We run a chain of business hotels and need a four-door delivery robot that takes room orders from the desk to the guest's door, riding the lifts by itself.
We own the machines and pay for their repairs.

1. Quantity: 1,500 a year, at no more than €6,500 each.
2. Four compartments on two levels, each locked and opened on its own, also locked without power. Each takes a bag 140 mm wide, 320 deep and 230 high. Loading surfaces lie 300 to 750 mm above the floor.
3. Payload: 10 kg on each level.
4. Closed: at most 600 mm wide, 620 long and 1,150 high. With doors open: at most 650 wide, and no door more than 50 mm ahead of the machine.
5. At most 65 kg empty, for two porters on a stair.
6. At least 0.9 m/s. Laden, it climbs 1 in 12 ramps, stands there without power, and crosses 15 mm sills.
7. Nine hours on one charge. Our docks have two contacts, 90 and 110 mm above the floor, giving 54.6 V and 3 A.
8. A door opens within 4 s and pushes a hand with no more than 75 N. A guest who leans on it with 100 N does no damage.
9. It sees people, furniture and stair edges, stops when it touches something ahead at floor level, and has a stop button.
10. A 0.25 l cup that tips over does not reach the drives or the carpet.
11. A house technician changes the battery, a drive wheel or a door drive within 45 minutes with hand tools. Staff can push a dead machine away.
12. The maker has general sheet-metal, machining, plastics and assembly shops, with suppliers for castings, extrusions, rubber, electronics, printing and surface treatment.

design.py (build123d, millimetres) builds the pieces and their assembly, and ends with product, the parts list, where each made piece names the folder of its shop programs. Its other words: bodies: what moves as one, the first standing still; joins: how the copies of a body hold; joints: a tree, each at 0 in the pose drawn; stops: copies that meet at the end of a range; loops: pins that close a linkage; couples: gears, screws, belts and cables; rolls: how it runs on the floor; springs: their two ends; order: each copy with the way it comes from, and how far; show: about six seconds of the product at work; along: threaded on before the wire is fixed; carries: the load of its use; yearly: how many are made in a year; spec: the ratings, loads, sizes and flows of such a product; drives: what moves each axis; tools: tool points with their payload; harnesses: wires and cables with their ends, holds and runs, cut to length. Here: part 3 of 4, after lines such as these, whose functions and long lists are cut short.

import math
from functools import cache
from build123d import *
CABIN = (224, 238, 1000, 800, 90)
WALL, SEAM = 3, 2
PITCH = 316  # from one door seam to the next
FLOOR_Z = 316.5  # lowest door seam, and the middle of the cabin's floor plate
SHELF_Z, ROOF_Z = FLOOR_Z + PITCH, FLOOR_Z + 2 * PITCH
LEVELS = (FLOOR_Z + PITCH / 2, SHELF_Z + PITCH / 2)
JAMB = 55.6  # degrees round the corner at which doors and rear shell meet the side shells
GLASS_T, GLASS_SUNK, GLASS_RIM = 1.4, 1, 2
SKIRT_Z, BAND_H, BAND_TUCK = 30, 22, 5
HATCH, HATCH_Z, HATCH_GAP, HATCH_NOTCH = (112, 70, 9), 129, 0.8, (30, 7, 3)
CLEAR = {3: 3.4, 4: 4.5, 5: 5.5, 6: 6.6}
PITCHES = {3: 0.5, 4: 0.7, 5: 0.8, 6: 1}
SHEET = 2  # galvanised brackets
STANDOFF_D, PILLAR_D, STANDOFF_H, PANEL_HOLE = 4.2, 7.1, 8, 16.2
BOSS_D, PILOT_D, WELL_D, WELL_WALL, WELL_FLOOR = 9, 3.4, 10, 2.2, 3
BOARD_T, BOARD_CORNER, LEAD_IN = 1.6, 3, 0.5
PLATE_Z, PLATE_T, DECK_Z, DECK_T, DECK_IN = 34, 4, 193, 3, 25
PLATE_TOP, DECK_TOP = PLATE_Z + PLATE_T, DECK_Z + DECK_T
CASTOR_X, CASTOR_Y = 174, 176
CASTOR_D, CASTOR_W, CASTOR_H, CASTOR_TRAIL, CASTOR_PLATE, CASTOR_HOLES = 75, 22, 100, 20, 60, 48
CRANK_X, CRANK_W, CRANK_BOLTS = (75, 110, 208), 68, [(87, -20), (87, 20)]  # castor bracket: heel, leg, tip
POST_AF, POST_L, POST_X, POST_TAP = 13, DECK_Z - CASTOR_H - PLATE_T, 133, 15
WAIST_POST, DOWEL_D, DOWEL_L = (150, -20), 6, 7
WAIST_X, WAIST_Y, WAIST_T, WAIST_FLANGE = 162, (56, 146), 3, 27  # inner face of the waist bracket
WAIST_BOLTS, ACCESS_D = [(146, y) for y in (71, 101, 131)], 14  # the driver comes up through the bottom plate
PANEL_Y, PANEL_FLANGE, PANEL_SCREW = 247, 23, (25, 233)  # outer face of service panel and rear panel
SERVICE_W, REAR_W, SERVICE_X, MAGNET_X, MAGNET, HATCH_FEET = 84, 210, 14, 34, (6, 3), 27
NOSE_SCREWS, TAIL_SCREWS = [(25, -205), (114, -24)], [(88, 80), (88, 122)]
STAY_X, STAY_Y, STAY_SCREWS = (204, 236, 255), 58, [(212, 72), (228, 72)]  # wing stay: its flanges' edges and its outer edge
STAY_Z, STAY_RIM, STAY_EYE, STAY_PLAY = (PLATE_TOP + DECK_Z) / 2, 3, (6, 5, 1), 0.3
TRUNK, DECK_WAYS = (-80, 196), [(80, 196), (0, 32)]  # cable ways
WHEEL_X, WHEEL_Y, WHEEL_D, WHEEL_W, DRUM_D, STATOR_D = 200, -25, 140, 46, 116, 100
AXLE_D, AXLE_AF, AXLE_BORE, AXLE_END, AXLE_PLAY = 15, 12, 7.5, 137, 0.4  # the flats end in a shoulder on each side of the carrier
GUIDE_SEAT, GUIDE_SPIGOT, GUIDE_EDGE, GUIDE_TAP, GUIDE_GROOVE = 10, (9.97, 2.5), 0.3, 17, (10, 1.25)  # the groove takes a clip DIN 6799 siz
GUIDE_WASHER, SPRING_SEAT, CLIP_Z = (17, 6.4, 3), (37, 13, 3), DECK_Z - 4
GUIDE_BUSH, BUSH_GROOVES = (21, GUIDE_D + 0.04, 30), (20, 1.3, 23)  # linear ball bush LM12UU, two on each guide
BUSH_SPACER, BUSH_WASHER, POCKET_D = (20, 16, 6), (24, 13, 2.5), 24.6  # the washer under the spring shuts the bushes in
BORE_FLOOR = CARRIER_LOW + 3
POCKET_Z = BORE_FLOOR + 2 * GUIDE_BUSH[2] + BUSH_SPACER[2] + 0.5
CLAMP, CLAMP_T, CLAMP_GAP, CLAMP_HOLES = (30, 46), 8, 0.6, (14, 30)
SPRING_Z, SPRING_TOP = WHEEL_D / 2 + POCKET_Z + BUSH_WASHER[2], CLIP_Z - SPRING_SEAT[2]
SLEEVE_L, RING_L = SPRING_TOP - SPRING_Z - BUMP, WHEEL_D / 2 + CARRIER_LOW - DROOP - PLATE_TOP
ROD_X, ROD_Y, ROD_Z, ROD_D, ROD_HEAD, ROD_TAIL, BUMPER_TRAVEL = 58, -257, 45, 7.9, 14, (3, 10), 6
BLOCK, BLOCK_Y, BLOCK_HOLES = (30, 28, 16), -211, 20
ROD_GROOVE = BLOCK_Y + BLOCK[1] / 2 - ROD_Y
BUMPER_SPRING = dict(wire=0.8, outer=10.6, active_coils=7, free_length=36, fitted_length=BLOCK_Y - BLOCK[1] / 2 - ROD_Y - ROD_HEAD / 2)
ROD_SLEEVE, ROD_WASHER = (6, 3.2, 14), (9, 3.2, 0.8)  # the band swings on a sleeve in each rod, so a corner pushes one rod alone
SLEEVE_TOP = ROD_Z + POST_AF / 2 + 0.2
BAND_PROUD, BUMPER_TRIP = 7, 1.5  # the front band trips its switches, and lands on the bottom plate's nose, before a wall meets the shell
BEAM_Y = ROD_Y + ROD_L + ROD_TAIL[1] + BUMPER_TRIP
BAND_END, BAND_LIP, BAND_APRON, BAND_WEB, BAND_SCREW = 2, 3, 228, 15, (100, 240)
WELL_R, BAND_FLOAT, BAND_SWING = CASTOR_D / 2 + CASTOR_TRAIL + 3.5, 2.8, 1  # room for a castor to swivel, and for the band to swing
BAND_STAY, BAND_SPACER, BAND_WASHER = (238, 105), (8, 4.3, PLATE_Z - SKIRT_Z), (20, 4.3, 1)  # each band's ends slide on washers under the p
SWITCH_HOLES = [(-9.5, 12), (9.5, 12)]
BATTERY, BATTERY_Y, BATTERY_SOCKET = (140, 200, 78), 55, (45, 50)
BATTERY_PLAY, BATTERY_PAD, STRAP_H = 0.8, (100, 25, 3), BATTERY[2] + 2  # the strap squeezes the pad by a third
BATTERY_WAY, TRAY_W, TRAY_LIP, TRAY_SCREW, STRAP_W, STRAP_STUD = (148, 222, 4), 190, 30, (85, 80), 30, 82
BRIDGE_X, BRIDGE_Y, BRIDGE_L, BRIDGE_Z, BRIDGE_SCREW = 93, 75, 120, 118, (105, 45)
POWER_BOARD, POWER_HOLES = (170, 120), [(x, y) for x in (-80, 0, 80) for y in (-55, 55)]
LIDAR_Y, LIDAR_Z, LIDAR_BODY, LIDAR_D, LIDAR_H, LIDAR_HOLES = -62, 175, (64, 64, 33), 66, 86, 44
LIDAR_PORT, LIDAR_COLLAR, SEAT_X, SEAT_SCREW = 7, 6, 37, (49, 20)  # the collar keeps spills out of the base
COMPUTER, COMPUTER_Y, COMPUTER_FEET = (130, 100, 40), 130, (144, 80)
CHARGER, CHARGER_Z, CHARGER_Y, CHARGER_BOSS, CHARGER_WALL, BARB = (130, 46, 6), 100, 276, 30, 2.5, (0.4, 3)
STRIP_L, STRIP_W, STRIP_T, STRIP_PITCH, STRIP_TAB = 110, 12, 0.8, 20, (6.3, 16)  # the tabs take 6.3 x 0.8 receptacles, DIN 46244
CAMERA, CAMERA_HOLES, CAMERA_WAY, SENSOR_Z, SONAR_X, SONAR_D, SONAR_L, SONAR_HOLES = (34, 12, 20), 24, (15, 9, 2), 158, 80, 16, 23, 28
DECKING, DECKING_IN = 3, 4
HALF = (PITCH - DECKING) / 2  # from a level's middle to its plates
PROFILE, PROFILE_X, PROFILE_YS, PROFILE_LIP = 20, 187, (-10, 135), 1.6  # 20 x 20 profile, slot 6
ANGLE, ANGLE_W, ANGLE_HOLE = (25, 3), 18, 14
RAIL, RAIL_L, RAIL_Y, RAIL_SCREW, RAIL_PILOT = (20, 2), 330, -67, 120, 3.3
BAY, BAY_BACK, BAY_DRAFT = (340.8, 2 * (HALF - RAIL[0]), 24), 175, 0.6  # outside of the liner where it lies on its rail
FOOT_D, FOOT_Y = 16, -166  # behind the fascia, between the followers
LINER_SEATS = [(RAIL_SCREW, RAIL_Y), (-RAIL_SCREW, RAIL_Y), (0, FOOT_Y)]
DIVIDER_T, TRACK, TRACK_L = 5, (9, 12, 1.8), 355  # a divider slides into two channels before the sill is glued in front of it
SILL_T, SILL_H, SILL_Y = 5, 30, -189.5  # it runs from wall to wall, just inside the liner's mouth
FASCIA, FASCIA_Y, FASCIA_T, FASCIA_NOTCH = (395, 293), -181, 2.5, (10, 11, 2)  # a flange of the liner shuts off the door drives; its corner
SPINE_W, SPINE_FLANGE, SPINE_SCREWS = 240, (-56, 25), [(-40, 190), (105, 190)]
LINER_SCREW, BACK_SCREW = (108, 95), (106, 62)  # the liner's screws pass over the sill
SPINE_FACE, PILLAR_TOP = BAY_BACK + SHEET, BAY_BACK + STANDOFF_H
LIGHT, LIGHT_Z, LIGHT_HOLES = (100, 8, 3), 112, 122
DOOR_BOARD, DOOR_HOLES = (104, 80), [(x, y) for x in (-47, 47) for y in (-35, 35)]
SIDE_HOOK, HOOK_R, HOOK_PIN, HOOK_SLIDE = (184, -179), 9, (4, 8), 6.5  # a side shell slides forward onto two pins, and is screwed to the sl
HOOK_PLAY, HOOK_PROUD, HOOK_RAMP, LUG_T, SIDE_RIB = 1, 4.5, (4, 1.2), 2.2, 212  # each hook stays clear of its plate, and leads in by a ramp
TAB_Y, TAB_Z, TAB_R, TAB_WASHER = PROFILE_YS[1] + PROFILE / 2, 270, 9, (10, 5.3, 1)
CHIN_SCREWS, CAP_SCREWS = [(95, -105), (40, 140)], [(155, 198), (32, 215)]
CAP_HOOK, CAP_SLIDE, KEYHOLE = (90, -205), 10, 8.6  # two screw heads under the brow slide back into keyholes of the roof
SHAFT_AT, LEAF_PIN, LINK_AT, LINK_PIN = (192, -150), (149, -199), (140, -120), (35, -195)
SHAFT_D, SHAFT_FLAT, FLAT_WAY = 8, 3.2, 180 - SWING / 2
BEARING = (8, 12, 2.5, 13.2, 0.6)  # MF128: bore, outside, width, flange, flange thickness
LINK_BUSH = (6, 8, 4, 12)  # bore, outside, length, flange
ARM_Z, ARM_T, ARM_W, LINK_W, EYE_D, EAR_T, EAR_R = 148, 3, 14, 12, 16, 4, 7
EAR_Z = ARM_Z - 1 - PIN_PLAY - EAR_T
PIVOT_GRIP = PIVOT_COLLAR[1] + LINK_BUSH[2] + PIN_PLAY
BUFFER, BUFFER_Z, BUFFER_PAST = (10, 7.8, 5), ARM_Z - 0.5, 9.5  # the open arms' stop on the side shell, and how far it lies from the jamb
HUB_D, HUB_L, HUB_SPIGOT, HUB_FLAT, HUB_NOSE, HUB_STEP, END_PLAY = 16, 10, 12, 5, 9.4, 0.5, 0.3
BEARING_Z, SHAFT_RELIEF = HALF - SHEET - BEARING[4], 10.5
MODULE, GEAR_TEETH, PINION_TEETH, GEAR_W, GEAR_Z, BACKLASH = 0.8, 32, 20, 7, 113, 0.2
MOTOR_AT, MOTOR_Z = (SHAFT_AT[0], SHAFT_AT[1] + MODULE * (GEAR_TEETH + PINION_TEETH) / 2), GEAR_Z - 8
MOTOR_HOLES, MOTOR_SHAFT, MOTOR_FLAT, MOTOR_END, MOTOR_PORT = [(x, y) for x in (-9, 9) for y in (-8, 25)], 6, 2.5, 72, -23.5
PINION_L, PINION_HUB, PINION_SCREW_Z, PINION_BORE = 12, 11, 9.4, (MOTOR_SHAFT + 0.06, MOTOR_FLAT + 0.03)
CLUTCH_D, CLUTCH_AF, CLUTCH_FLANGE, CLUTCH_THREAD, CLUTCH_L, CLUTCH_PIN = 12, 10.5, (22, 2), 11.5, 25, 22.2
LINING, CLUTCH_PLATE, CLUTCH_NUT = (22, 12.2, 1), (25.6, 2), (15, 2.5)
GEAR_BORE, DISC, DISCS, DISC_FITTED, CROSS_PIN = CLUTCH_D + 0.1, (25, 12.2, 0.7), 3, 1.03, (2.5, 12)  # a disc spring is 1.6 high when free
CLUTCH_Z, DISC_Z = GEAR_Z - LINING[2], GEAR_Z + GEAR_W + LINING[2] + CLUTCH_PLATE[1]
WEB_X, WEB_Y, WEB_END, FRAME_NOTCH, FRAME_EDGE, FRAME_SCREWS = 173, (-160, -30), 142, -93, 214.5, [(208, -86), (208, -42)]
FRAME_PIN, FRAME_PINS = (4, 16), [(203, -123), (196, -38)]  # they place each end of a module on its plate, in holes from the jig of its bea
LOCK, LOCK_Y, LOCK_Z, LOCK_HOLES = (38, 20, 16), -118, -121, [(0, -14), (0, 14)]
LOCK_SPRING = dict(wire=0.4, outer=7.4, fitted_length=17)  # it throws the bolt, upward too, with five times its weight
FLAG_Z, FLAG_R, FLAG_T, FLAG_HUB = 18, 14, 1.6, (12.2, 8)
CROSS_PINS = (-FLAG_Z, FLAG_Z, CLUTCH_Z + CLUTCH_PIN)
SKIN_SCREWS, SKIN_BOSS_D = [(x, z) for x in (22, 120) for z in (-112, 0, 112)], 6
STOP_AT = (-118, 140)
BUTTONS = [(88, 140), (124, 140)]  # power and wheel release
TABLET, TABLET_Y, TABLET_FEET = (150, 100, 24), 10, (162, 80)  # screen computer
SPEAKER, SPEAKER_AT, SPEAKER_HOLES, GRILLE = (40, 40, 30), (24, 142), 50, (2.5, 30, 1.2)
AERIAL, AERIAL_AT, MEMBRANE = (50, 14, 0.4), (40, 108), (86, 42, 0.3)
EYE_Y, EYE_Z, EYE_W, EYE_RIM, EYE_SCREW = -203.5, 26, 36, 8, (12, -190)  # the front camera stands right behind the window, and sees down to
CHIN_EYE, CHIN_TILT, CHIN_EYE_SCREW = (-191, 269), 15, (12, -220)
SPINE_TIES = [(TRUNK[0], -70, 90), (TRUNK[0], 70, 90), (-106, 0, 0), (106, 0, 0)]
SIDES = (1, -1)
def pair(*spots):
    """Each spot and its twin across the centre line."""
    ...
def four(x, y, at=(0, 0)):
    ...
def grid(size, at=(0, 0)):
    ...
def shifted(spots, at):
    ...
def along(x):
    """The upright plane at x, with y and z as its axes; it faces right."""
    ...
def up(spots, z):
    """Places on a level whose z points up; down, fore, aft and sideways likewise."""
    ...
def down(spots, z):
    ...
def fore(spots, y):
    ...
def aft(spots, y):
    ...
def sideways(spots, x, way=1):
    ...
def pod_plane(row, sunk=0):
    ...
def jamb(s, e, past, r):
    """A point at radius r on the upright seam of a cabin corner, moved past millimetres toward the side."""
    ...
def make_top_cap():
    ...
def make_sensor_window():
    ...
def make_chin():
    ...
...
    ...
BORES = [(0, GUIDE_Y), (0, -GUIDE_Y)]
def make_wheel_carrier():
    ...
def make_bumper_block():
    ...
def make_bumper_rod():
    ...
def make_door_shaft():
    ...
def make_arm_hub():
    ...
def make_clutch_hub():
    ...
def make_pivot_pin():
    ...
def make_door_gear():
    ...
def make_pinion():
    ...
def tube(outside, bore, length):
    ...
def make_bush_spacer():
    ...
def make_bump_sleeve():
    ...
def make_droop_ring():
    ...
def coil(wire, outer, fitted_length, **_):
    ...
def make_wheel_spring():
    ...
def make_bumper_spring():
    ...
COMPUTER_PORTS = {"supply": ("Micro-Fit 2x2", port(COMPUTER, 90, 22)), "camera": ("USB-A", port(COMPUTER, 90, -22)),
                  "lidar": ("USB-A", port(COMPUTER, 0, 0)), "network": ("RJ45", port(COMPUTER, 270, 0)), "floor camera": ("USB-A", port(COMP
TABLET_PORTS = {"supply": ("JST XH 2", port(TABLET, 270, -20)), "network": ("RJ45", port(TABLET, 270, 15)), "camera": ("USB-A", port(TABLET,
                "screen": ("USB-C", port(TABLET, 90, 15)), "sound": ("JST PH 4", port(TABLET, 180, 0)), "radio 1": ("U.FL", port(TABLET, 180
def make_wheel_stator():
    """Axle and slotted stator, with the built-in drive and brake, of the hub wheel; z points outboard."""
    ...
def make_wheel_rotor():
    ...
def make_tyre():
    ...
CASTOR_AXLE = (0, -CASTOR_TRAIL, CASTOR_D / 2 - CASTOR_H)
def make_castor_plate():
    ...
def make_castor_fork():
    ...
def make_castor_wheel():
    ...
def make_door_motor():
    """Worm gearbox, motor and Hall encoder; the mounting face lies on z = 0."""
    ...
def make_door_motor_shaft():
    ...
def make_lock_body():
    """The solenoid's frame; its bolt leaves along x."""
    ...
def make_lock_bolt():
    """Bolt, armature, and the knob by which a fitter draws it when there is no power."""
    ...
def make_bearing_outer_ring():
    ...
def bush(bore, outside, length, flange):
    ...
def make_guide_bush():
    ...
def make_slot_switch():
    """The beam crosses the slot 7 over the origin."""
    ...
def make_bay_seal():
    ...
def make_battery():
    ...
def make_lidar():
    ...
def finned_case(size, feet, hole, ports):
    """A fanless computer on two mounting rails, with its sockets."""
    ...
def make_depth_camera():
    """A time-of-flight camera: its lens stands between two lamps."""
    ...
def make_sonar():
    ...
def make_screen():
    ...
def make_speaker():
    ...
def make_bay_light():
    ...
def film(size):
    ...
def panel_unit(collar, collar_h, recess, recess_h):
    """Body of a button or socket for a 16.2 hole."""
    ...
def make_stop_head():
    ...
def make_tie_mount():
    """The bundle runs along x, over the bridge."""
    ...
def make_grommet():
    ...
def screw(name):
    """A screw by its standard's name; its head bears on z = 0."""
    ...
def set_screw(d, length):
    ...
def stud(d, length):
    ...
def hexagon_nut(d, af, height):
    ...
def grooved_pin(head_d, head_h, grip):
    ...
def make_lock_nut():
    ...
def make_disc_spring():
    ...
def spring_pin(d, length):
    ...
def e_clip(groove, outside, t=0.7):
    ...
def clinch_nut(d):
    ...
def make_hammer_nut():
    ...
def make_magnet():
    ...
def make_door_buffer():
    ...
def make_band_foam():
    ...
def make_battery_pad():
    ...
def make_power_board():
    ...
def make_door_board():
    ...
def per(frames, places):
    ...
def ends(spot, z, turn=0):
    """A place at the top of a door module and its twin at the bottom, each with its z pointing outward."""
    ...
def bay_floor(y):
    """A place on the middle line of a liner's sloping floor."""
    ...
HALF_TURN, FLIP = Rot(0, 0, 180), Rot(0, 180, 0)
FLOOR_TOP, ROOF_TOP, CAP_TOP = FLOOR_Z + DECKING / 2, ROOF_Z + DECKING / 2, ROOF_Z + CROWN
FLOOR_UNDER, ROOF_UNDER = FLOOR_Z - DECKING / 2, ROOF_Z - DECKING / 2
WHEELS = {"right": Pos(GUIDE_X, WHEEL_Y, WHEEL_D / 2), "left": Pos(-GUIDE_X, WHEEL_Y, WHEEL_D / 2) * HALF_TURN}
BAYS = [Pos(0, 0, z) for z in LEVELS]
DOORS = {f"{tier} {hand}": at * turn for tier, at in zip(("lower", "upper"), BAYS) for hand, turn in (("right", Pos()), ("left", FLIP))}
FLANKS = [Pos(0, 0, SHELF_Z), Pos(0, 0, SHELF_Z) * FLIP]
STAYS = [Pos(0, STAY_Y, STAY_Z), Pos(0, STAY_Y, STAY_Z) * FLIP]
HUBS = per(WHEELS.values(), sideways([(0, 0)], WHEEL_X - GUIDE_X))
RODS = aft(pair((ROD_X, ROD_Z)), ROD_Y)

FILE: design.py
PINION_WAY = 90 - (FLAT_WAY - 90) * GEAR_TEETH / PINION_TEETH + 180 / PINION_TEETH
LINK_WAY = math.degrees(math.atan2(LINK_PIN[1] - LINK_AT[1], LINK_PIN[0] - LINK_AT[0]))
PIN_Z = ARM_Z + ARM_T + 0.2
PIN_GRIP = PIN_Z - EAR_Z
PINS, PIVOTS = ends(LEAF_PIN, PIN_Z) + ends(LINK_PIN, PIN_Z), ends(LINK_AT, HALF - SHEET)
STUDS = up(pair((STRAP_STUD, BATTERY_Y)), PLATE_Z - SHEET)
PINION_AT = Location((*MOTOR_AT, GEAR_Z + GEAR_W), PINION_WAY) * Rot(180, 0, 0)
BUFFER_AT = jamb(1, -1, BUFFER_PAST, math.sqrt((CABIN[4] - WALL) ** 2 - BUFFER[0] ** 2 / 4))
BUFFER_WAY = JAMB + math.degrees(BUFFER_PAST / CABIN[4]) - 90
PANEL_NUTS = up(pair(PANEL_SCREW), PLATE_TOP + SHEET) + down(pair(PANEL_SCREW), DECK_Z - SHEET)
BAND_SPOTS = pair(BAND_SCREW) + four(*BAND_STAY)

AT = {
    "Castor bracket": [Location((0, y, PLATE_TOP), 0 if x > 0 else 180) for x, y in CASTORS],
    "Castor plate": up(CASTORS, CASTOR_H),
    "Castor fork": up(CASTORS, CASTOR_H),
    "Castor wheel": per(up(CASTORS, CASTOR_H), [Location(CASTOR_AXLE, (0, 90, 0))]),
    "Deck post": up(four(POST_X, CASTOR_Y), CASTOR_H + PLATE_T),
    "Guide": per(WHEELS.values(), up(BORES, PLATE_TOP - WHEEL_D / 2)),
    "Guide bush": per(WHEELS.values(), up(BORES, BORE_FLOOR) + up(BORES, BORE_FLOOR + GUIDE_BUSH[2] + BUSH_SPACER[2])),
    "Bush spacer": per(WHEELS.values(), up(BORES, BORE_FLOOR + GUIDE_BUSH[2])),
    "Bush washer": per(WHEELS.values(), up(BORES, POCKET_Z)),
    "Guide washer": down(GUIDES, PLATE_Z) + up(GUIDES, DECK_TOP),
    "Wheel carrier": list(WHEELS.values()),
    "Axle clamp": per(WHEELS.values(), [Pos(0, 0, AXLE_AF / 2)]),
    "Wheel stator": HUBS,
    "Wheel rotor": HUBS,
    "Tyre": HUBS,
    "Wheel bearing": per(HUBS, [Pos(0, 0, 11), Pos(0, 0, -20)]),
    "Bumper band": [Pos(0, -BAND_PROUD, SKIRT_Z), Pos(0, 0, SKIRT_Z) * HALF_TURN],
    "Band washer": up(pair(BAND_SCREW), SKIRT_Z + WALL) + down(BAND_SPOTS, SKIRT_Z),
    "Band spacer": up(four(*BAND_STAY), SKIRT_Z),
    "Battery pad": [Pos(0, BATTERY_Y, PLATE_Z + STRAP_H)],
    "Bridge nut": up(four(*BRIDGE_SCREW, (0, BRIDGE_Y)), PLATE_TOP + SHEET),
    "Service panel nut": per([HALF_TURN], PANEL_NUTS),
    "Rear panel nut": PANEL_NUTS + fore(pair(*TAIL_SCREWS), PANEL_Y - SHEET),
    "Wing stay": STAYS,
    "Stay nut": per(STAYS, up(shifted(STAY_SCREWS, (0, -STAY_Y)), PLATE_TOP + SHEET - STAY_Z) + down(shifted(STAY_SCREWS, (0, -STAY_Y)), DECK_Z - SHEET - STAY_Z)),
    "Seat nut": up(four(*SEAT_SCREW, (0, LIDAR_Y)), DECK_TOP),
    "Strap stud": STUDS,
    "Strap nut": per(STUDS, [Pos(0, 0, 2 * SHEET)]),
    "Bumper block": up(pair((ROD_X, BLOCK_Y)), PLATE_TOP),
    "Bumper rod": RODS,
    "Bumper spring": per(RODS, [Pos(0, 0, ROD_HEAD / 2)]),
    "Rod clip": per(RODS, [Location((0, 0, ROD_GROOVE), 90)]),
    "Rod sleeve": down(pair((ROD_X, ROD_Y)), SLEEVE_TOP),
    "Rod washer": up(pair((ROD_X, ROD_Y)), SLEEVE_TOP),
    "Bumper switch": up(pair((ROD_X, BEAM_Y)), PLATE_TOP),
    "Base standoff": up(shifted(POWER_HOLES, (0, BRIDGE_Y)), BRIDGE_Z),
    "Charging strip": aft([(0, CHARGER_Z + e * STRIP_PITCH / 2) for e in SIDES], CHARGER_Y),
    "Ultrasonic sensor": aft(pair((SONAR_X, SENSOR_Z)), PANEL_Y),
    "Depth camera": aft([(0, SENSOR_Z)], PANEL_Y) + fore([(0, ROOF_Z + EYE_Z)], EYE_Y) + [CHIN_CAMERA],
    "Panel nut": aft(pair((SERVICE_X, HATCH_Z)), SHEET - PANEL_Y),
    "Button nut": down([STOP_AT, *BUTTONS], CAP_TOP - WALL),
    "Push button": up(BUTTONS, CAP_TOP),
    "Magnet": fore(pair((MAGNET_X, HATCH_Z)), -PANEL_Y),
    "Deck grommet": up([TRUNK, *DECK_WAYS], DECK_Z),
    "Cabin grommet": [Pos(*TRUNK, z - DECKING / 2) for z in (FLOOR_Z, SHELF_Z, ROOF_Z)],
    "Waist post": up(pair(WAIST_POST), DECK_TOP),
    "Waist bracket": [Location((s * WAIST_X, sum(WAIST_Y) / 2, 0), 90 - 90 * s) for s in SIDES],
    "Lug nut": up([(s * x, y) for s in SIDES for x, y in WAIST_BOLTS], DECK_TOP + WAIST_T),
    "Flange nut": down([(s * x, y) for s in SIDES for x, y in WAIST_BOLTS], FLOOR_UNDER - WAIST_T),
    "Cabin post": up(PROFILES, FLOOR_TOP),
    "Shelf angle": per(ANGLES, [FLIP]),
    "Hammer nut": per(ANGLES, aft([(0, -ANGLE_HOLE)], -PROFILE_LIP)),
    "Shelf nut": per(ANGLES, down([(0, ANGLE_HOLE)], -ANGLE[1])),
    "Liner rail": per(BAYS, [Pos(0, RAIL_Y, RAIL[0] / 2 - HALF)]),
    "Liner foot": per(BAYS, [Pos(0, FOOT_Y, -HALF)]),
    "Floor nut": down(pair(*FRAME_SCREWS) + SPINE_SCREWS, FLOOR_UNDER),
    "Chin nut": up(pair(*CHIN_SCREWS), FLOOR_TOP),
    "Roof nut": up(pair(*FRAME_SCREWS), ROOF_TOP),
    "Floor pin": up(pair(SIDE_HOOK), FLOOR_TOP + HOOK_PROUD),
    "Roof pin": down(pair(SIDE_HOOK), ROOF_UNDER - HOOK_PROUD),
    "Spine nut": per(BAYS, down(SPINE_SCREWS, HALF - SHEET)),
    "Spine panel": per(BAYS, [Pos(0, BAY_BACK, 0)]),
    "Spine standoff": per(BAYS, aft(DOOR_HOLES + pair((LIGHT_HOLES / 2, LIGHT_Z)), BAY_BACK)),
    "Shell standoff": per(BAYS, aft(four(*BACK_SCREW), BAY_BACK)),
    "Liner nut": per(BAYS, aft(four(*LINER_SCREW), SPINE_FACE)),
    "Door board": per(BAYS, aft([(0, 0)], PILLAR_TOP)),
    "Bay light": per(BAYS, aft([(0, LIGHT_Z)], SPINE_FACE)),
    "Spine tie mount": per(BAYS, [aft([(x, z)], SPINE_FACE)[0] * Rot(0, 0, turn) for x, z, turn in SPINE_TIES]),
    "Post tie mount": [sideways([(y, z)], x + s * PROFILE / 2, s)[0] * Rot(0, 0, 90) for (x, y), s in zip(PROFILES, 2 * SIDES) for z in LEVELS],
    "Bay liner": BAYS,
    "Bay seal": BAYS,
    "Divider": per(BAYS, [along(-DIVIDER_T / 2).location]),
    "Divider track": per(BAYS, per([Pos(), FLIP], [bay_floor(BAY_BACK - WALL - 1 - TRACK_L / 2) * Rot(0, 0, 90)])),
    "Bay sill": per(BAYS, fore([(0, -bay_half(SILL_Y + SILL_T / 2))], SILL_Y + SILL_T / 2)),
    "Kerb": per(BAYS, per([Pos(), FLIP], [Pos(0, FASCIA_Y, -HALF)])),
    "Side shell": FLANKS,

    "Tab nut": per(FLANKS, aft(TABS, TAB_Y - PROFILE_LIP)),
    "Tab washer": per(FLANKS, aft(TABS, TAB_Y + LUG_T + 0.05)),
    "Door buffer": per(FLANKS, [Location((*BUFFER_AT, tier * PITCH / 2 + e * BUFFER_Z), BUFFER_WAY) * Rot(0, 90, 0) for tier in (-1, 1) for e in SIDES]),
    "Frame nut": per(FLANKS, down(FRAME_SCREWS, -DECKING / 2 - SHEET)),
    "Frame pin": [at for z in (FLOOR_Z, SHELF_Z, ROOF_Z) for at in up(pair(*FRAME_PINS), z + FRAME_PIN[1] / 2)],
    "Speaker": up(pair(SPEAKER_AT), ROOF_TOP),
    "Aerial": up(pair(AERIAL_AT), CAP_TOP - WALL),
}
AT["Bracket nut"] = per(AT["Castor bracket"], up(CRANK_BOLTS, PLATE_T) + up(grid((CASTOR_HOLES, CASTOR_HOLES), (CASTOR_X, 0)), CASTOR_H - PLATE_Z))
AT["Ultrasonic nut"] = per(AT["Ultrasonic sensor"], down(pair((SONAR_HOLES / 2, 0)), -SHEET))
AT["Droop ring"] = AT["Guide"]
AT["Bump sleeve"] = per(AT["Guide"], [Pos(0, 0, SPRING_TOP - SLEEVE_L - PLATE_TOP)])
AT["Spring seat"] = per(AT["Guide"], [Pos(0, 0, SPRING_TOP - PLATE_TOP)])
AT["Guide clip"] = per(AT["Guide"], [Pos(0, 0, CLIP_Z - PLATE_TOP)])
AT["Wheel spring"] = per(AT["Guide"], [Pos(0, 0, SPRING_Z - PLATE_TOP)])
AT.update({name: per(DOORS.values(), places) for name, places in {
    "Door frame": [Pos()],
    "Door foot": [Pos()],
    "Door head": [Pos()],
    "Foot nut": sideways(leg_screws(1) + leg_screws(-1), WEB_X, -1),
    "Lock body": [LOCK_AT],
    "Lock bolt": [LOCK_AT * Pos(0, 0, LOCK[2] / 2)],
    "Lock spring": [LOCK_AT * Pos(0, 0, LOCK[2] / 2) * Rot(0, -90, 0)],
    "Lock nut": per([LOCK_AT], down(LOCK_HOLES, -SHEET)),
    "Door skin": [Pos()],
    "Door carrier": [Pos()],
    "Door shaft": [Location((*SHAFT_AT, 0), FLAT_WAY)],
    "Bearing outer ring": ends(SHAFT_AT, BEARING_Z),
    "Bearing inner ring": ends(SHAFT_AT, BEARING_Z),
    "Arm hub": ends(SHAFT_AT, ARM_Z, FLAT_WAY),
    "Set screw": per(ends(SHAFT_AT, ARM_Z - HUB_L / 2, FLAT_WAY), sideways([(0, 0)], SHAFT_FLAT + 5)),
    "Pinion screw": per([PINION_AT], sideways([(0, PINION_SCREW_Z)], MOTOR_FLAT + 3)),
    "Door arm": [Pos(*SHAFT_AT, ARM_Z), Pos(*SHAFT_AT, -ARM_Z - ARM_T)],
    "Arm bush": down([LEAF_PIN], ARM_Z) + up([LEAF_PIN], -ARM_Z),
    "Follower": [Location((*LINK_AT, z), LINK_WAY) for z in (ARM_Z, -ARM_Z - ARM_T)],
    "Follower bush": down([LINK_AT, LINK_PIN], ARM_Z) + up([LINK_AT, LINK_PIN], -ARM_Z),
    "Link pin": PINS,
    "Link clip": per(PINS, [Location((0, 0, -PIN_GRIP - 0.7), 0)]),
    "Pivot pin": PIVOTS,
    "Clutch hub": [Location((*SHAFT_AT, CLUTCH_Z), FLAT_WAY)],
    "Clutch lining": [Pos(*SHAFT_AT, z) for z in (CLUTCH_Z, GEAR_Z + GEAR_W)],
    "Pressure plate": [Location((*SHAFT_AT, DISC_Z - CLUTCH_PLATE[1]), FLAT_WAY)],
    "Disc spring": [Location((*SHAFT_AT, DISC_Z + (k + k % 2) * DISC_FITTED), (180 * k, 0, 0)) for k in range(DISCS)],
    "Clutch nut": [Location((*SHAFT_AT, DISC_Z + DISCS * DISC_FITTED + k * CLUTCH_NUT[1]), 30 * k) for k in range(2)],  # the second jams the first
    "Cross pin": per([Location((*SHAFT_AT, 0), FLAT_WAY)], sideways([(0, z) for z in CROSS_PINS], CROSS_PIN[1] / 2)),
    "Pivot clip": per(PIVOTS, [Pos(0, 0, -PIVOT_GRIP - 0.7)]),
    "Door gear": [Location((*SHAFT_AT, GEAR_Z), FLAT_WAY)],
    "Pinion": [PINION_AT],
    "Door motor": [Pos(*MOTOR_AT, MOTOR_Z)],
    "Door motor shaft": [Location((*MOTOR_AT, MOTOR_Z), PINION_WAY)],
    "Flag": ends(SHAFT_AT, FLAG_Z, FLAT_WAY),
    "Door switch": SWITCHES,
    "Switch nut": per(SWITCHES, down(SWITCH_HOLES, -SHEET)),
}.items()})

# Machine screws and set screws come with a locking patch, DIN 267-28, which is not drawn
SCREWS = {
    "Castor bolt": ("ISO7380 M6x10", per(up(CASTORS, CASTOR_H), down(grid((CASTOR_HOLES, CASTOR_HOLES)), -2))),
    "Bracket bolt": ("ISO7380 M6x12", down(CRANK_SPOTS, PLATE_Z)),
    "Post foot screw": ("ISO7380 M6x16", down(four(POST_X, CASTOR_Y), CASTOR_H)),
    "Guide screw": ("ISO7380 M6x16", down(GUIDES, PLATE_Z - GUIDE_WASHER[2])),
    "Deck screw": ("ISO7380 M6x16", up(GUIDES, DECK_TOP + GUIDE_WASHER[2]) + up(four(POST_X, CASTOR_Y), DECK_TOP)),
    "Waist post screw": ("ISO7380 M6x16", down(pair(WAIST_POST), DECK_Z)),
    "Clamp screw": ("ISO4762 M5x20", per(WHEELS.values(), up(grid(CLAMP_HOLES), AXLE_AF / 2 + CLAMP_T))),
    "Block screw": ("ISO7380 M4x20", up(BLOCK_SPOTS, PLATE_TOP + BLOCK[2])),
    "Rod screw": ("TAPPING 2.9x22", up(pair((ROD_X, ROD_Y)), SLEEVE_TOP + ROD_WASHER[2])),
    "Band screw": ("ISO7380 M4x8", down(BAND_SPOTS, SKIRT_Z - BAND_WASHER[2])),
    "Bumper switch screw": ("ISO7045 M3x6", up(BEAM_SPOTS, PLATE_TOP + 3)),
    "Tray screw": ("ISO7380 M4x6", down(four(*TRAY_SCREW, (0, BATTERY_Y)), PLATE_Z - SHEET)),
    "Bridge screw": ("ISO7380 M4x8", down(four(*BRIDGE_SCREW, (0, BRIDGE_Y)), PLATE_Z)),
    "Power board screw": ("ISO7045 M3x6", up(shifted(POWER_HOLES, (0, BRIDGE_Y)), BRIDGE_Z + STANDOFF_H + BOARD_T)),
    "Panel foot screw": ("ISO7380 M4x8", down(PANEL_SPOTS, PLATE_Z)),
    "Panel top screw": ("ISO7380 M4x8", up(PANEL_SPOTS, DECK_TOP)),
    "Charger screw": ("TAPPING 4.2x13", fore(pair((CHARGER_BOSS, CHARGER_Z)), PANEL_Y - SHEET)),
    "Camera screw": ("ISO7045 M3x6", per(AT["Depth camera"], down(pair((CAMERA_HOLES / 2, 0)), -SHEET))),
    "Ultrasonic screw": ("ISO7045 M3x8", per(AT["Ultrasonic sensor"], up(pair((SONAR_HOLES / 2, 0)), 3))),
    "Lidar screw": ("ISO7045 M3x6", down(grid((LIDAR_HOLES, LIDAR_HOLES), (0, LIDAR_Y)), LIDAR_Z - SHEET)),
    "Seat screw": ("ISO7380 M4x8", down(four(*SEAT_SCREW, (0, LIDAR_Y)), DECK_Z - SHEET)),
    "Computer screw": ("ISO7380 M3x6", up(grid(COMPUTER_FEET, (0, COMPUTER_Y)), DECK_TOP + 3)),
    "Nose screw": ("TAPPING 4.2x13", down(pair(*NOSE_SCREWS), DECK_Z)),
    "Tail screw": ("ISO7380 M4x8", aft(pair(*TAIL_SCREWS), PANEL_Y + WELL_FLOOR)),
    "Waist bolt": ("ISO4762 M6x12", down(pair(*WAIST_BOLTS), DECK_Z)),
    "Floor bolt": ("ISO7380 M6x12", up(pair(*WAIST_BOLTS), FLOOR_TOP)),
    "Cabin post screw": ("ISO7380 M6x16", down(PROFILES, FLOOR_UNDER) + up(PROFILES, ROOF_TOP)),
    "Angle screw": ("ISO7380 M5x8", per(ANGLES, aft([(0, -ANGLE_HOLE)], ANGLE[1]))),
    "Shelf screw": ("ISO7380 M5x12", per(ANGLES, up([(0, ANGLE_HOLE)], DECKING))),
    "Rail screw": ("TAPPING 4.2x13", per(BAYS, down(LINER_SEATS, -HALF - DECKING))),
    "Spine end screw": ("ISO7380 M4x8", up(SPINE_SCREWS, FLOOR_TOP + SHEET) + up(SPINE_SCREWS, ROOF_TOP)),
    "Spine middle screw": ("ISO7380 M4x10", up(SPINE_SCREWS, SHELF_Z + DECKING / 2 + SHEET)),
    "Door board screw": ("ISO7045 M3x6", per(BAYS, aft(DOOR_HOLES, PILLAR_TOP + BOARD_T))),
    "Light screw": ("ISO7045 M3x6", per(BAYS, aft(pair((LIGHT_HOLES / 2, LIGHT_Z)), PILLAR_TOP + BOARD_T))),
    "Liner screw": ("ISO7380 M4x8", per(BAYS, fore(four(*LINER_SCREW), BAY_BACK - WALL))),
    "Motor screw": ("ISO7045 M3x6", per(AT["Door motor"], up(MOTOR_HOLES, SHEET))),
    "Door switch screw": ("ISO7045 M3x6", per(AT["Door switch"], up(SWITCH_HOLES, 3))),
    "Lock screw": ("ISO7045 M3x6", per(AT["Lock body"], up(LOCK_HOLES, 3))),
    "Foot screw": ("ISO7380 M4x6", per(DOORS.values(), sideways(leg_screws(1) + leg_screws(-1), WEB_X + 2 * SHEET))),
    "Skin screw": ("TAPPING 2.9x9.5", per(DOORS.values(), [aft([(x, z)], pad_y(x) + PAD_T)[0] for x, z in SKIN_SCREWS])),
    "Frame end screw": ("ISO7380 M4x8", up(pair(*FRAME_SCREWS), FLOOR_TOP + SHEET) + down(pair(*FRAME_SCREWS), ROOF_UNDER - SHEET)),
    "Frame middle screw": ("ISO7380 M4x12", per(FLANKS, up(FRAME_SCREWS, DECKING / 2 + SHEET))),
    "Side shell screw": ("ISO7380 M5x8", per(AT["Tab washer"], [Pos(0, 0, TAB_WASHER[2])])),
    "Chin screw": ("ISO7380 M4x8", down(pair(*CHIN_SCREWS), FLOOR_UNDER - WELL_FLOOR)),
    "Cap screw": ("TAPPING 4.2x13", down(pair(*CAP_SCREWS), ROOF_UNDER)),
    "Cap hook screw": ("TAPPING 4.2x13", down(pair(CAP_HOOK), ROOF_UNDER)),  # driven down on a gauge as thick as the roof
    "Chin bracket screw": ("ISO7045 M3x6", down(pair(CHIN_EYE_SCREW), FLOOR_UNDER - SHEET)),
    "Rear shell screw": ("ISO7380 M4x8", per(FLANKS[:1], aft(back_screws(), PILLAR_TOP + WELL_FLOOR))),
    "Head screw": ("ISO7045 M3x6", up(grid(TABLET_FEET, (0, TABLET_Y)) + SPEAKER_SPOTS, ROOF_TOP + 3) + up(pair(EYE_SCREW), ROOF_TOP + SHEET)),
}
AT.update({name: places for name, (_, places) in SCREWS.items()})


def placed(name, piece=None):
    """The copies of a piece, or of a screw of the list."""
    return [at * (screw(SCREWS[name][0]) if piece is None else piece) for at in AT[name]]


if __name__ == "__main__":
    assembly = Compound(children=[
        Pos(0, 0, PLATE_Z) * make_bottom_plate(),  # Bottom plate-1
        Pos(0, 0, DECK_Z) * make_deck(),  # Deck-1
        Pos(0, BATTERY_Y, PLATE_Z) * make_battery_tray(),  # Battery tray-1
        Pos(0, BATTERY_Y, PLATE_Z) * make_battery(),  # Battery-1
        Pos(0, BATTERY_Y, PLATE_Z) * make_battery_strap(),  # Battery strap-1
        Pos(0, BRIDGE_Y, PLATE_TOP) * make_board_bridge(),  # Board bridge-1
        Pos(0, BRIDGE_Y, BRIDGE_Z + STANDOFF_H) * make_power_board(),  # Power board-1
        Pos(0, -PANEL_Y, 0) * HALF_TURN * make_service_panel(),  # Service panel-1
        fore([(SERVICE_X, HATCH_Z)], -PANEL_Y)[0] * panel_unit(19, 2, 13, 0.4),  # Main switch-1
        fore([(-SERVICE_X, HATCH_Z)], -PANEL_Y)[0] * panel_unit(19, 6, 12.5, 8),  # Charging socket-1
        Pos(0, PANEL_Y, 0) * make_rear_panel(),  # Rear panel-1
        aft([(0, CHARGER_Z)], PANEL_Y)[0] * make_charging_block(),  # Charging block-1
        Pos(0, LIDAR_Y, LIDAR_Z) * make_lidar_seat(),  # Lidar seat-1
        Pos(0, LIDAR_Y, LIDAR_Z) * make_lidar(),  # Lidar-1
        Pos(0, COMPUTER_Y, DECK_TOP) * finned_case(COMPUTER, COMPUTER_FEET, CLEAR[3], COMPUTER_PORTS),  # Navigation computer-1
        Pos() * make_front_base_shell(),  # Front base shell-1
        Pos() * make_rear_base_shell(),  # Rear base shell-1
        Pos() * make_hatch(),  # Hatch-1
        Pos(0, -BAND_PROUD, SKIRT_Z) * make_band_foam(),  # Band foam-1
        Pos(0, 0, FLOOR_UNDER) * make_floor_plate(),  # Floor plate-1
        Pos(0, 0, SHELF_Z - DECKING / 2) * make_shelf_plate(),  # Shelf plate-1
        Pos(0, 0, ROOF_UNDER) * make_roof_plate(),  # Roof plate-1
        Pos(0, 0, FLOOR_Z) * make_chin(),  # Chin-1
        Pos(0, 0, SHELF_Z) * make_rear_shell(),  # Rear shell-1
        Pos(0, 0, ROOF_Z) * make_top_cap(),  # Top cap-1
        Pos(0, 0, ROOF_Z) * make_sensor_window(),  # Sensor window-1
        Pos(0, 0, ROOF_Z) * pod_plane(0, GLASS_SUNK).location * make_screen(),  # Screen-1
        Pos(*STOP_AT, CAP_TOP) * panel_unit(22, 4, 13, 4),  # Stop button body-1
        Pos(*STOP_AT, CAP_TOP) * make_stop_head(),  # Stop button head-1
        Pos(0, TABLET_Y, ROOF_TOP) * finned_case(TABLET, TABLET_FEET, CLEAR[3], TABLET_PORTS),  # Screen computer-1
        Pos(0, EYE_Y, ROOF_TOP) * make_camera_bracket(),  # Camera bracket-1
        Pos() * make_chin_bracket(),  # Chin bracket-1
        Pos(0, SPEAKER_AT[1], CAP_TOP - WALL) * film(MEMBRANE),  # Speaker membrane-1
        *placed("Castor bracket", make_castor_bracket()),  # Castor bracket
        *placed("Castor plate", make_castor_plate()),  # Castor plate
        *placed("Castor fork", make_castor_fork()),  # Castor fork
        *placed("Castor wheel", make_castor_wheel()),  # Castor wheel
        *placed("Deck post", make_deck_post()),  # Deck post
        *placed("Guide", make_guide()),  # Guide
        *placed("Guide bush", make_guide_bush()),  # Guide bush
        *placed("Bush spacer", make_bush_spacer()),  # Bush spacer
        *placed("Bush washer", tube(*BUSH_WASHER)),  # Bush washer
        *placed("Wheel carrier", make_wheel_carrier()),  # Wheel carrier
        *placed("Axle clamp", make_axle_clamp()),  # Axle clamp
        *placed("Wheel stator", make_wheel_stator()),  # Wheel stator
        *placed("Wheel rotor", make_wheel_rotor()),  # Wheel rotor
        *placed("Tyre", make_tyre()),  # Tyre
        *placed("Wheel bearing", tube(32, AXLE_D + 0.05, 9)),  # Wheel bearing
        *placed("Bumper band", make_bumper_band()),  # Bumper band
        *placed("Band washer", tube(*BAND_WASHER)),  # Band washer
        *placed("Band spacer", tube(*BAND_SPACER)),  # Band spacer
        *placed("Battery pad", make_battery_pad()),  # Battery pad
        *placed("Bridge nut", clinch_nut(4)),  # Bridge nut
        *placed("Service panel nut", clinch_nut(4)),  # Service panel nut
        *placed("Rear panel nut", clinch_nut(4)),  # Rear panel nut
        *placed("Wing stay", make_wing_stay()),  # Wing stay
        *placed("Stay nut", clinch_nut(4)),  # Stay nut
        *placed("Seat nut", clinch_nut(4)),  # Seat nut
        *placed("Strap stud", stud(4, 10)),  # Strap stud
        *placed("Strap nut", make_lock_nut()),  # Strap nut
        *placed("Bumper block", make_bumper_block()),  # Bumper block
        *placed("Bumper rod", make_bumper_rod()),  # Bumper rod
        *placed("Bumper spring", make_bumper_spring()),  # Bumper spring
        *placed("Rod clip", e_clip(6, 12)),  # Rod clip
        *placed("Rod sleeve", tube(*ROD_SLEEVE)),  # Rod sleeve
        *placed("Rod washer", tube(*ROD_WASHER)),  # Rod washer
        *placed("Bumper switch", make_slot_switch()),  # Bumper switch
        *placed("Base standoff", tube(STANDOFF_D, 3, STANDOFF_H)),  # Base standoff
        *placed("Charging strip", make_charging_strip()),  # Charging strip
        *placed("Ultrasonic sensor", make_sonar()),  # Ultrasonic sensor
        *placed("Depth camera", make_depth_camera()),  # Depth camera
        *placed("Panel nut", hexagon_nut(16, 19, 3)),  # Panel nut
        *placed("Button nut", hexagon_nut(16, 19, 3)),  # Button nut
        *placed("Push button", panel_unit(19, 2, 13, 0.4)),  # Push button
        *placed("Magnet", make_magnet()),  # Magnet
        *placed("Deck grommet", make_grommet()),  # Deck grommet
        *placed("Cabin grommet", make_grommet()),  # Cabin grommet
        *placed("Waist post", make_waist_post()),  # Waist post
        *placed("Waist bracket", make_waist_bracket()),  # Waist bracket
        *placed("Lug nut", clinch_nut(6)),  # Lug nut
        *placed("Flange nut", clinch_nut(6)),  # Flange nut
        *placed("Cabin post", make_cabin_post()),  # Cabin post
        *placed("Shelf angle", make_shelf_angle()),  # Shelf angle
        *placed("Hammer nut", make_hammer_nut()),  # Hammer nut
        *placed("Shelf nut", clinch_nut(5)),  # Shelf nut
        *placed("Liner rail", make_liner_rail()),  # Liner rail
        *placed("Liner foot", make_liner_foot()),  # Liner foot
        *placed("Floor nut", clinch_nut(4)),  # Floor nut
        *placed("Chin nut", clinch_nut(4)),  # Chin nut
        *placed("Roof nut", clinch_nut(4)),  # Roof nut
        *placed("Floor pin", spring_pin(*HOOK_PIN)),  # Floor pin
        *placed("Roof pin", spring_pin(*HOOK_PIN)),  # Roof pin
        *placed("Spine nut", clinch_nut(4)),  # Spine nut
        *placed("Spine panel", make_spine_panel()),  # Spine panel
        *placed("Spine standoff", tube(STANDOFF_D, 3, STANDOFF_H)),  # Spine standoff
        *placed("Shell standoff", tube(PILLAR_D, 4, STANDOFF_H)),  # Shell standoff
        *placed("Liner nut", clinch_nut(4)),  # Liner nut
        *placed("Door board", make_door_board()),  # Door board
        *placed("Bay light", make_bay_light()),  # Bay light
        *placed("Spine tie mount", make_tie_mount()),  # Spine tie mount
        *placed("Post tie mount", make_tie_mount()),  # Post tie mount
        *placed("Bay liner", make_bay_liner()),  # Bay liner
        *placed("Bay seal", make_bay_seal()),  # Bay seal
        *placed("Divider", make_divider()),  # Divider
        *placed("Divider track", make_divider_track()),  # Divider track
        *placed("Bay sill", make_bay_sill()),  # Bay sill
        *placed("Kerb", make_kerb()),  # Kerb
        *placed("Side shell", make_side_shell()),  # Side shell
        *placed("Tab nut", make_hammer_nut()),  # Tab nut
        *placed("Tab washer", tube(*TAB_WASHER)),  # Tab washer
        *placed("Door buffer", make_door_buffer()),  # Door buffer
        *placed("Frame nut", make_lock_nut()),  # Frame nut
        *placed("Frame pin", spring_pin(*FRAME_PIN)),  # Frame pin
        *placed("Speaker", make_speaker()),  # Speaker
        *placed("Aerial", film(AERIAL)),  # Aerial
        *placed("Bracket nut", clinch_nut(6)),  # Bracket nut
        *placed("Ultrasonic nut", clinch_nut(3)),  # Ultrasonic nut
        *placed("Droop ring", make_droop_ring()),  # Droop ring
        *placed("Bump sleeve", make_bump_sleeve()),  # Bump sleeve
        *placed("Wheel spring", make_wheel_spring()),  # Wheel spring
        *placed("Spring seat", tube(*SPRING_SEAT)),  # Spring seat
        *placed("Guide clip", e_clip(GUIDE_GROOVE[0], 20, 1.2)),  # Guide clip
        *placed("Guide washer", tube(*GUIDE_WASHER)),  # Guide washer
        *placed("Door frame", make_door_frame()),  # Door frame
        *placed("Door foot", make_door_foot()),  # Door foot
        *placed("Door head", make_door_head()),  # Door head
        *placed("Foot nut", clinch_nut(4)),  # Foot nut
        *placed("Lock body", make_lock_body()),  # Lock body
        *placed("Lock bolt", make_lock_bolt()),  # Lock bolt
        *placed("Lock spring", coil(**LOCK_SPRING)),  # Lock spring
        *placed("Lock nut", clinch_nut(3)),  # Lock nut
        *placed("Door skin", make_door_skin()),  # Door skin
        *placed("Door carrier", make_door_carrier()),  # Door carrier
        *placed("Door shaft", make_door_shaft()),  # Door shaft
        *placed("Bearing outer ring", make_bearing_outer_ring()),  # Bearing outer ring
        *placed("Bearing inner ring", tube(HUB_NOSE + 0.2, SHAFT_D, BEARING[2])),  # Bearing inner ring
        *placed("Arm hub", make_arm_hub()),  # Arm hub
        *placed("Set screw", set_screw(4, 5)),  # Set screw
        *placed("Pinion screw", set_screw(3, 3)),  # Pinion screw
        *placed("Door arm", make_door_arm()),  # Door arm
        *placed("Arm bush", bush(*LINK_BUSH)),  # Arm bush
        *placed("Follower", make_follower()),  # Follower
        *placed("Follower bush", bush(*LINK_BUSH)),  # Follower bush
        *placed("Link pin", grooved_pin(10, 1.5, PIN_GRIP)),  # Link pin
        *placed("Link clip", e_clip(4, 9)),  # Link clip
        *placed("Pivot pin", make_pivot_pin()),  # Pivot pin
        *placed("Clutch hub", make_clutch_hub()),  # Clutch hub
        *placed("Clutch lining", tube(*LINING)),  # Clutch lining
        *placed("Pressure plate", make_pressure_plate()),  # Pressure plate
        *placed("Disc spring", make_disc_spring()),  # Disc spring
        *placed("Clutch nut", hexagon_nut(CLUTCH_D, *CLUTCH_NUT)),  # Clutch nut
        *placed("Cross pin", spring_pin(*CROSS_PIN)),  # Cross pin
        *placed("Pivot clip", e_clip(4, 9)),  # Pivot clip
        *placed("Door gear", make_door_gear()),  # Door gear
        *placed("Pinion", make_pinion()),  # Pinion
        *placed("Door motor", make_door_motor()),  # Door motor
        *placed("Door motor shaft", make_door_motor_shaft()),  # Door motor shaft
        *placed("Flag", make_flag()),  # Flag
        *placed("Door switch", make_slot_switch()),  # Door switch
        *placed("Switch nut", clinch_nut(3)),  # Switch nut
        *placed("Castor bolt"),  # Castor bolt
        *placed("Bracket bolt"),  # Bracket bolt
        *placed("Post foot screw"),  # Post foot screw
        *placed("Guide screw"),  # Guide screw
        *placed("Deck screw"),  # Deck screw
        *placed("Waist post screw"),  # Waist post screw
        *placed("Clamp screw"),  # Clamp screw
        *placed("Block screw"),  # Block screw
        *placed("Rod screw"),  # Rod screw
        *placed("Band screw"),  # Band screw
        *placed("Bumper switch screw"),  # Bumper switch screw
        *placed("Tray screw"),  # Tray screw
        *placed("Bridge screw"),  # Bridge screw
        *placed("Power board screw"),  # Power board screw
        *placed("Panel foot screw"),  # Panel foot screw
        *placed("Panel top screw"),  # Panel top screw
        *placed("Charger screw"),  # Charger screw
        *placed("Camera screw"),  # Camera screw
        *placed("Ultrasonic screw"),  # Ultrasonic screw
        *placed("Lidar screw"),  # Lidar screw
        *placed("Seat screw"),  # Seat screw
        *placed("Computer screw"),  # Computer screw
        *placed("Nose screw"),  # Nose screw
        *placed("Tail screw"),  # Tail screw
        *placed("Waist bolt"),  # Waist bolt
        *placed("Floor bolt"),  # Floor bolt
        *placed("Cabin post screw"),  # Cabin post screw
        *placed("Angle screw"),  # Angle screw
        *placed("Shelf screw"),  # Shelf screw
        *placed("Rail screw"),  # Rail screw
        *placed("Spine end screw"),  # Spine end screw
        *placed("Spine middle screw"),  # Spine middle screw
        *placed("Door board screw"),  # Door board screw
        *placed("Light screw"),  # Light screw
        *placed("Liner screw"),  # Liner screw
        *placed("Motor screw"),  # Motor screw
        *placed("Door switch screw"),  # Door switch screw
        *placed("Lock screw"),  # Lock screw
        *placed("Foot screw"),  # Foot screw
        *placed("Skin screw"),  # Skin screw
        *placed("Frame end screw"),  # Frame end screw
        *placed("Frame middle screw"),  # Frame middle screw
        *placed("Side shell screw"),  # Side shell screw
        *placed("Chin screw"),  # Chin screw
        *placed("Cap screw"),  # Cap screw
        *placed("Cap hook screw"),  # Cap hook screw
        *placed("Chin bracket screw"),  # Chin bracket screw
        *placed("Rear shell screw"),  # Rear shell screw
        *placed("Head screw"),  # Head screw
    ])


# ======== The product

WHITE, ZINC, BLACK = "#e4e1de plastic", "zinc steel", "black plastic"
STEEL, GALVANISED = "mild steel S235", "galvanised steel DX51D"
MADE = [
    ("ABS", WHITE, ["Front base shell", "Rear base shell", "Hatch", "Chin", "Side shell", "Rear shell", "Door skin"]),
    ("PC-ABS", WHITE, ["Top cap", "Bumper band"]),
    ("ABS", "light grey plastic", ["Bay liner", "Divider", "Divider track", "Bay sill", "Kerb"]),
    ("PC", "#b9b4ae plastic", ["Sensor window"]),
    ("PA6-GF30", "light grey plastic", ["Door carrier"]),
    ("PC-ABS V0", BLACK, ["Charging block"]),
    ("acetal (POM)", BLACK, ["Flag", "Bumper block", "Liner foot"]),
    (STEEL, "black paint", ["Bottom plate", "Deck", "Waist bracket"]),
    ("structural steel S355", "black paint", ["Castor bracket"]),
    ("structural steel S355", ZINC, ["Axle clamp", "Door arm"]),
    (STEEL, ZINC, ["Follower", "Arm hub", "Clutch hub"]),
    (GALVANISED, ZINC, ["Battery tray", "Battery strap", "Board bridge", "Lidar seat", "Service panel", "Rear panel", "Spine panel", "Camera bracket", "Chin bracket",
                        "Wing stay", "Door frame", "Door foot", "Door head"]),
    ("aluminium 5052-H32", "aluminium", ["Floor plate", "Shelf plate", "Roof plate"]),
    ("aluminium 6063-T6", "aluminium", ["Cabin post", "Shelf angle", "Liner rail", "Bush spacer"]),
    ("aluminium 6061-T6", "aluminium", ["Deck post", "Waist post", "Wheel carrier"]),
    ("hardened shaft steel", "steel", ["Guide"]),
    ("stainless steel 303", "stainless steel", ["Door shaft", "Bumper rod", "Pivot pin"]),  # the shaft's bar is bought ground to h7
    ("stainless steel 304", "stainless steel", ["Pressure plate"]),
    ("sintered steel", "steel", ["Door gear", "Pinion"]),
    ("spring steel", "steel", ["Wheel spring", "Bumper spring"]),
    ("rubber NR", "black rubber", ["Bump sleeve", "Droop ring"]),
    ("brass C260", "nickel", ["Charging strip"]),
    ("FR4", "green", ["Power board", "Door board"]),
]
HUB_WHEEL = "servo hub wheel motor 140 mm, 48 V 5.5 A, 8.5 N m, with CAN drive, magnetic encoder and spring-applied 3.2 N m brake, IP65"
CASTOR = "plate castor with ball swivel, 75 mm polyurethane wheel, 100 high, 50 kg"
DOOR_MOTOR = "worm gear motor 24 V 10 rpm, 1 N m, 46 x 32, shaft 6 mm, with Hall encoder"
DOOR_LOCK = "solenoid bolt 24 V 5 W, 6 mm bolt, 10 mm stroke, spring to lock"
STOP_BUTTON = "emergency stop button 16 mm, low 30 mm head, twist release, 2 NC"
SLOT_SWITCH = "slotted optical switch 5 V, 5 mm slot"


def unit(name, finish, grams, material=None, threads=None):
    return {"bought": name, "finish": finish, "grams": grams, **({"material": material} if material else {}), **({"threads": threads} if threads else {})}


def tapped(spots, d, depth):
    return [{"male": False, "d": d, "pitch": PITCHES[d], "from": [x, y, 0], "to": [x, y, depth]} for x, y in spots]


BARREL = [{"male": True, "d": 16, "pitch": 1, "from": [0, 0, -0.5], "to": [0, 0, -12]}]
BARREL_NUT = unit("panel nut M16 x 1", "nickel", 3, "brass", [{"male": False, "d": 16, "pitch": 1, "from": [0, 0, 0], "to": [0, 0, 3]}])

CLINCHED = {"Bracket nut": (6, "Castor bracket"), "Lug nut": (6, "Waist bracket"), "Flange nut": (6, "Waist bracket"), "Shelf nut": (5, "Shelf angle"), "Bridge nut": (4, "Board bridge"),
            "Service panel nut": (4, "Service panel"), "Rear panel nut": (4, "Rear panel"), "Seat nut": (4, "Deck"), "Floor nut": (4, "Floor plate"), "Chin nut": (4, "Floor plate"),
            "Roof nut": (4, "Roof plate"), "Spine nut": (4, "Spine panel"), "Liner nut": (4, "Spine panel"), "Ultrasonic nut": (3, "Rear panel"), "Switch nut": (3, "Door frame"),
            "Lock nut": (3, "Door frame"), "Foot nut": (4, "Door frame"), "Stay nut": (4, "Wing stay")}
BOUGHT = {
    "Wheel stator": unit(HUB_WHEEL, "steel", 1600, "steel"),
    "Wheel rotor": unit(HUB_WHEEL, "aluminium", 1050, "aluminium"),
    "Wheel bearing": unit(HUB_WHEEL, "steel", 30, "steel"),
    "Tyre": unit(HUB_WHEEL, "black rubber", 260, "polyurethane"),
    "Castor plate": unit(CASTOR, ZINC, 86, ZINC),
    "Castor fork": unit(CASTOR, ZINC, 120, ZINC),
    "Castor wheel": unit(CASTOR, "dark grey plastic", 75, "polypropylene"),
    "Door motor": unit(DOOR_MOTOR, "zinc alloy", 155, "zinc alloy", tapped(MOTOR_HOLES, 3, -5)),
    "Door motor shaft": unit(DOOR_MOTOR, "steel", 9, "steel"),
    "Lock body": unit(DOOR_LOCK, ZINC, 45, "steel"),
    "Lock bolt": unit(DOOR_LOCK, "steel", 17, "steel"),
    "Lock spring": unit(DOOR_LOCK, "steel", 0.3, "spring steel"),
    "Bearing outer ring": unit("flanged ball bearing MF128 8 x 12 x 2.5", "steel", 0.6, "steel"),
    "Bearing inner ring": unit("flanged ball bearing MF128 8 x 12 x 2.5", "steel", 0.3, "steel"),
    "Guide bush": unit("linear ball bush 12 x 21 x 30, standard, 410 N", "steel", 32, "bearing steel"),
    **dict.fromkeys(["Arm bush", "Follower bush"], unit("flanged plain bush 6 x 8 x 4, flange 12, plastic", "dark grey plastic", 0.2, "acetal (POM)")),
    "Link pin": unit("clevis pin 6 with clip groove, grip 8.5", "stainless steel", 3, "stainless steel"),
    "Cross pin": unit("slotted spring pin ISO 8752 2.5 x 12, heavy duty, 4.38 kN", "blackened steel", 0.27, "spring steel"),
    "Disc spring": unit("disc spring DIN 2093, 25 x 12.2 x 0.7, pressed to 570 N", "blackened steel", 2.05, "spring steel 51CrV4"),
    "Clutch lining": unit("friction washer 22 x 12.2 x 1, resin-bonded lining for dry running", "dark grey plastic", 0.5, "phenolic laminate"),
    "Clutch nut": unit("hex lock nut M12x1, 15 across flats, 2.5 high", ZINC, 1.9, "steel", [{"male": False, "d": CLUTCH_D, "pitch": 1, "from": [0, 0, 0], "to": [0, 0, CLUTCH_NUT[1]]}]),
    "Door buffer": unit("self-adhesive rubber foot 10 x 5, 1.5 kg", "black rubber", 0.3, "polyurethane"),
    "Battery pad": unit("self-adhesive foam tape 25 x 3, 100 long", "black rubber", 1, "foam"),
    "Band foam": unit("self-adhesive EPDM foam strip 20 x 10, 0.5 m", "black rubber", 11, "foam"),
    "Band spacer": unit("aluminium round spacer M4 x 4, plain, outside 8", "aluminium", 0.4, "aluminium"),
    "Band washer": unit("mudguard washer M4, 4.3 x 20 x 1", ZINC, 2.3, "steel"),
    "Rod sleeve": unit("brass round spacer M3 x 14, plain, outside 6", "nickel", 2.4, "brass"),
    "Rod washer": unit("large washer ISO7093 M3", ZINC, 0.35, "steel"),
    "Guide washer": unit("thick washer DIN 7349 M6, 6.4 x 17 x 3", ZINC, 4.6, "steel"),
    "Spring seat": unit("large washer ISO7093 M12", ZINC, 22, "steel"),
    **dict.fromkeys(["Floor pin", "Roof pin"], unit("slotted spring pin ISO 8752 4 x 8, stainless", "stainless steel", 0.47, "stainless steel")),
    "Frame pin": unit("slotted spring pin ISO 8752 4 x 16, heavy duty, 11.24 kN", "blackened steel", 0.95, "spring steel"),
    "Speaker membrane": unit("self-adhesive acoustic vent membrane 86 x 42, IP67", BLACK, 1, "PET"),
    **dict.fromkeys(["Door switch", "Bumper switch"], unit(SLOT_SWITCH, BLACK, 3, "PC")),
    "Bay seal": unit("self-adhesive EPDM lip strip 15 x 1.2, 30 Shore A, 1.2 m", "grey rubber", 25, "rubber EPDM"),
    "Battery": unit("lithium battery pack 48 V 15 Ah, 39 cells 21700, with protection board, thermistor and XT60 socket", "#2a62b8 plastic", 4200),
    "Lidar": unit("planar lidar 30 m, 5 V 2.5 W, USB", BLACK, 280, None, tapped(grid((LIDAR_HOLES, LIDAR_HOLES)), 3, 6)),
    "Navigation computer": unit("fanless navigation computer 12 V 15 W with inertial sensor and CAN", "dark grey paint", 650, "aluminium"),
    "Screen computer": unit("fanless screen computer 12 V 8 W with amplifier, Wi-Fi, 4G and lift radio", "dark grey paint", 400, "aluminium"),
    "Screen": unit("touch screen 9 inch 5 V 4 W, USB-C, with bonded cover glass and a closed frame of sealing tape", "#1c1418 plastic", 420),
    "Depth camera": unit("time-of-flight depth camera 5 V 1.5 W, USB-C, field 90 degrees across and 120 high", BLACK, 18, None, tapped(pair((CAMERA_HOLES / 2, 0)), 3, 6)),
    "Ultrasonic sensor": unit("ultrasonic distance sensor 5 V in rubber sleeve", BLACK, 12),
    "Speaker": unit("boxed loudspeaker 40 x 40, 4 ohm, 3 W", BLACK, 45),
    "Bay light": unit("LED light bar 24 V 1.5 W", "white plastic", 20),
    "Aerial": unit("self-adhesive film antenna 700 to 2700 MHz with U.FL socket", BLACK, 1),
    "Stop button body": unit(STOP_BUTTON, BLACK, 10, "PA6", BARREL),
    "Stop button head": unit(STOP_BUTTON, "#701418 plastic", 6, "PA6"),
    "Push button": unit("panel push button 16 mm, momentary, 60 V, with plug socket", "stainless steel", 14, None, BARREL),
    "Main switch": unit("panel push button 16 mm, latching, 60 V 3 A", "stainless steel", 14, None, BARREL),
    "Charging socket": unit("round panel socket 16 mm, 2 pins, 60 V 7 A", "nickel", 12, None, BARREL),
    "Panel nut": BARREL_NUT,
    "Button nut": BARREL_NUT,
    **dict.fromkeys(["Deck grommet", "Cabin grommet"], unit("rubber grommet for a 30 mm hole, 30 x 24, 3 mm panel", "black rubber", 3, "rubber")),
    **dict.fromkeys(["Spine tie mount", "Post tie mount"], unit("self-adhesive cable tie mount 19 x 19", "white plastic", 0.6, "PA6")),
    **dict.fromkeys(["Hammer nut", "Tab nut"], unit("M5 T-slot nut for a 6 mm slot, with spring ball", ZINC, 1.2, "steel", [{"male": False, "d": 5, "pitch": 0.8, "from": [0, 0, 1.3], "to": [0, 0, -3.1]}])),
    **{name: {"bought": standard} for name, standard in {
        "Set screw": "ISO4026 M4x5", "Link clip": "DIN6799 4", "Pivot clip": "DIN6799 4", "Rod clip": "DIN6799 6", "Guide clip": "DIN6799 10", "Bush washer": "ISO7089 M12", "Tab washer": "ISO7089 M5",
        "Pinion screw": "ISO4026 M3x3", "Strap stud": "STUD M4x10", "Strap nut": "ISO10511 M4", "Frame nut": "ISO10511 M4", "Shell standoff": "STANDOFF M4x8",
        "Base standoff": "STANDOFF M3x8", "Spine standoff": "STANDOFF M3x8", "Magnet": "MAGNET 6x3", **{name: f"CLINCH M{d}" for name, (d, _) in CLINCHED.items()},
        **{name: standard for name, (standard, _) in SCREWS.items()}}.items()},
}


def every(*names, share=(0, 1)):
    """The names of all copies of these pieces, or of the k-th of n equal shares of them."""
    k, n = share
    return [f"{name}-{i + 1}" for name in names for count in [len(AT.get(name, [0])) // n] for i in range(k * count, (k + 1) * count)]


def joined(name, host, how):
    """Each copy of a piece with the copy of its host that it belongs to."""
    copies, hosts = every(name), every(host)
    return [[copy, hosts[i * len(hosts) // len(copies)], how] for i, copy in enumerate(copies)]


def point(at, *xyz):
    return [round(v, 3) for v in (at * Pos(*xyz)).position]


def way(at, *xyz):
    return [round(v, 4) for v in (at * Pos(*xyz)).position - at.position]


ABOVE, BELOW, FRONT, REAR, RIGHT, LEFT = [0, 0, 1], [0, 0, -1], [0, -1, 0], [0, 1, 0], [1, 0, 0], [-1, 0, 0]
CORNERS, DOOR_ENDS = ["front right", "front left", "rear right", "rear left"], ["head", "foot"]


def hinge(name, on, moves, at, axis, **more):
    return {"name": name, "type": "hinge", "on": on, "moves": moves, "at": at, "axis": axis, **more}


bodies = {"chassis": ["Bottom plate-1"], "bumper": ["Bumper band-1", *every("Band foam", "Rod sleeve", "Rod washer", "Rod screw")], "hatch": every("Hatch", "Magnet")}
joints, stops, loops, springs, couples, drives, rolling = [], [], [], [], [], [], []

joints += [{"name": "bumper", "type": "turn-slide", "on": "chassis", "moves": "bumper", "at": [0, ROD_Y, ROD_Z], "axis": REAR, "about": ABOVE,
            "range": {"slide": [0, BUMPER_TRAVEL], "turn": [-BAND_SWING, BAND_SWING]}, "after": {"bumper.slide": BUMPER_TRAVEL / 2}},
           {"name": "hatch", "type": "slide", "on": "chassis", "moves": "hatch", "at": [0, -PANEL_Y, HATCH_Z], "axis": FRONT, "range": [0, 60], "loose": True}]  # it sticks on by its magnets
stops += [{"joint": "bumper.slide", "at": 0, "between": ["Rod clip-1", "Bumper block-1"]}, {"joint": "bumper.slide", "at": BUMPER_TRAVEL, "between": ["Bumper band-1", "Bottom plate-1"]}]

for k, (hand, seat) in enumerate(zip(WHEELS, AT["Bumper spring"])):
    rod = f"{hand} rod"
    bodies[rod] = every("Bumper rod", "Rod clip", share=(k, 2))
    joints.append({"name": rod, "type": "slide", "on": "chassis", "moves": rod, "at": [SIDES[k] * ROD_X, BLOCK_Y, ROD_Z], "axis": REAR})
    loops.append({"type": "slot", "between": [rod, "bumper"], "at": point(RODS[k], 0, 0, 0), "axis": ABOVE, "along": RIGHT})  # the play of the sleeve in the eye
    springs.append({"copy": f"Bumper spring-{k + 1}", "from": [rod, point(seat, 0, 0, 0)], "to": ["chassis", point(seat, 0, 0, BUMPER_SPRING["fitted_length"])]})
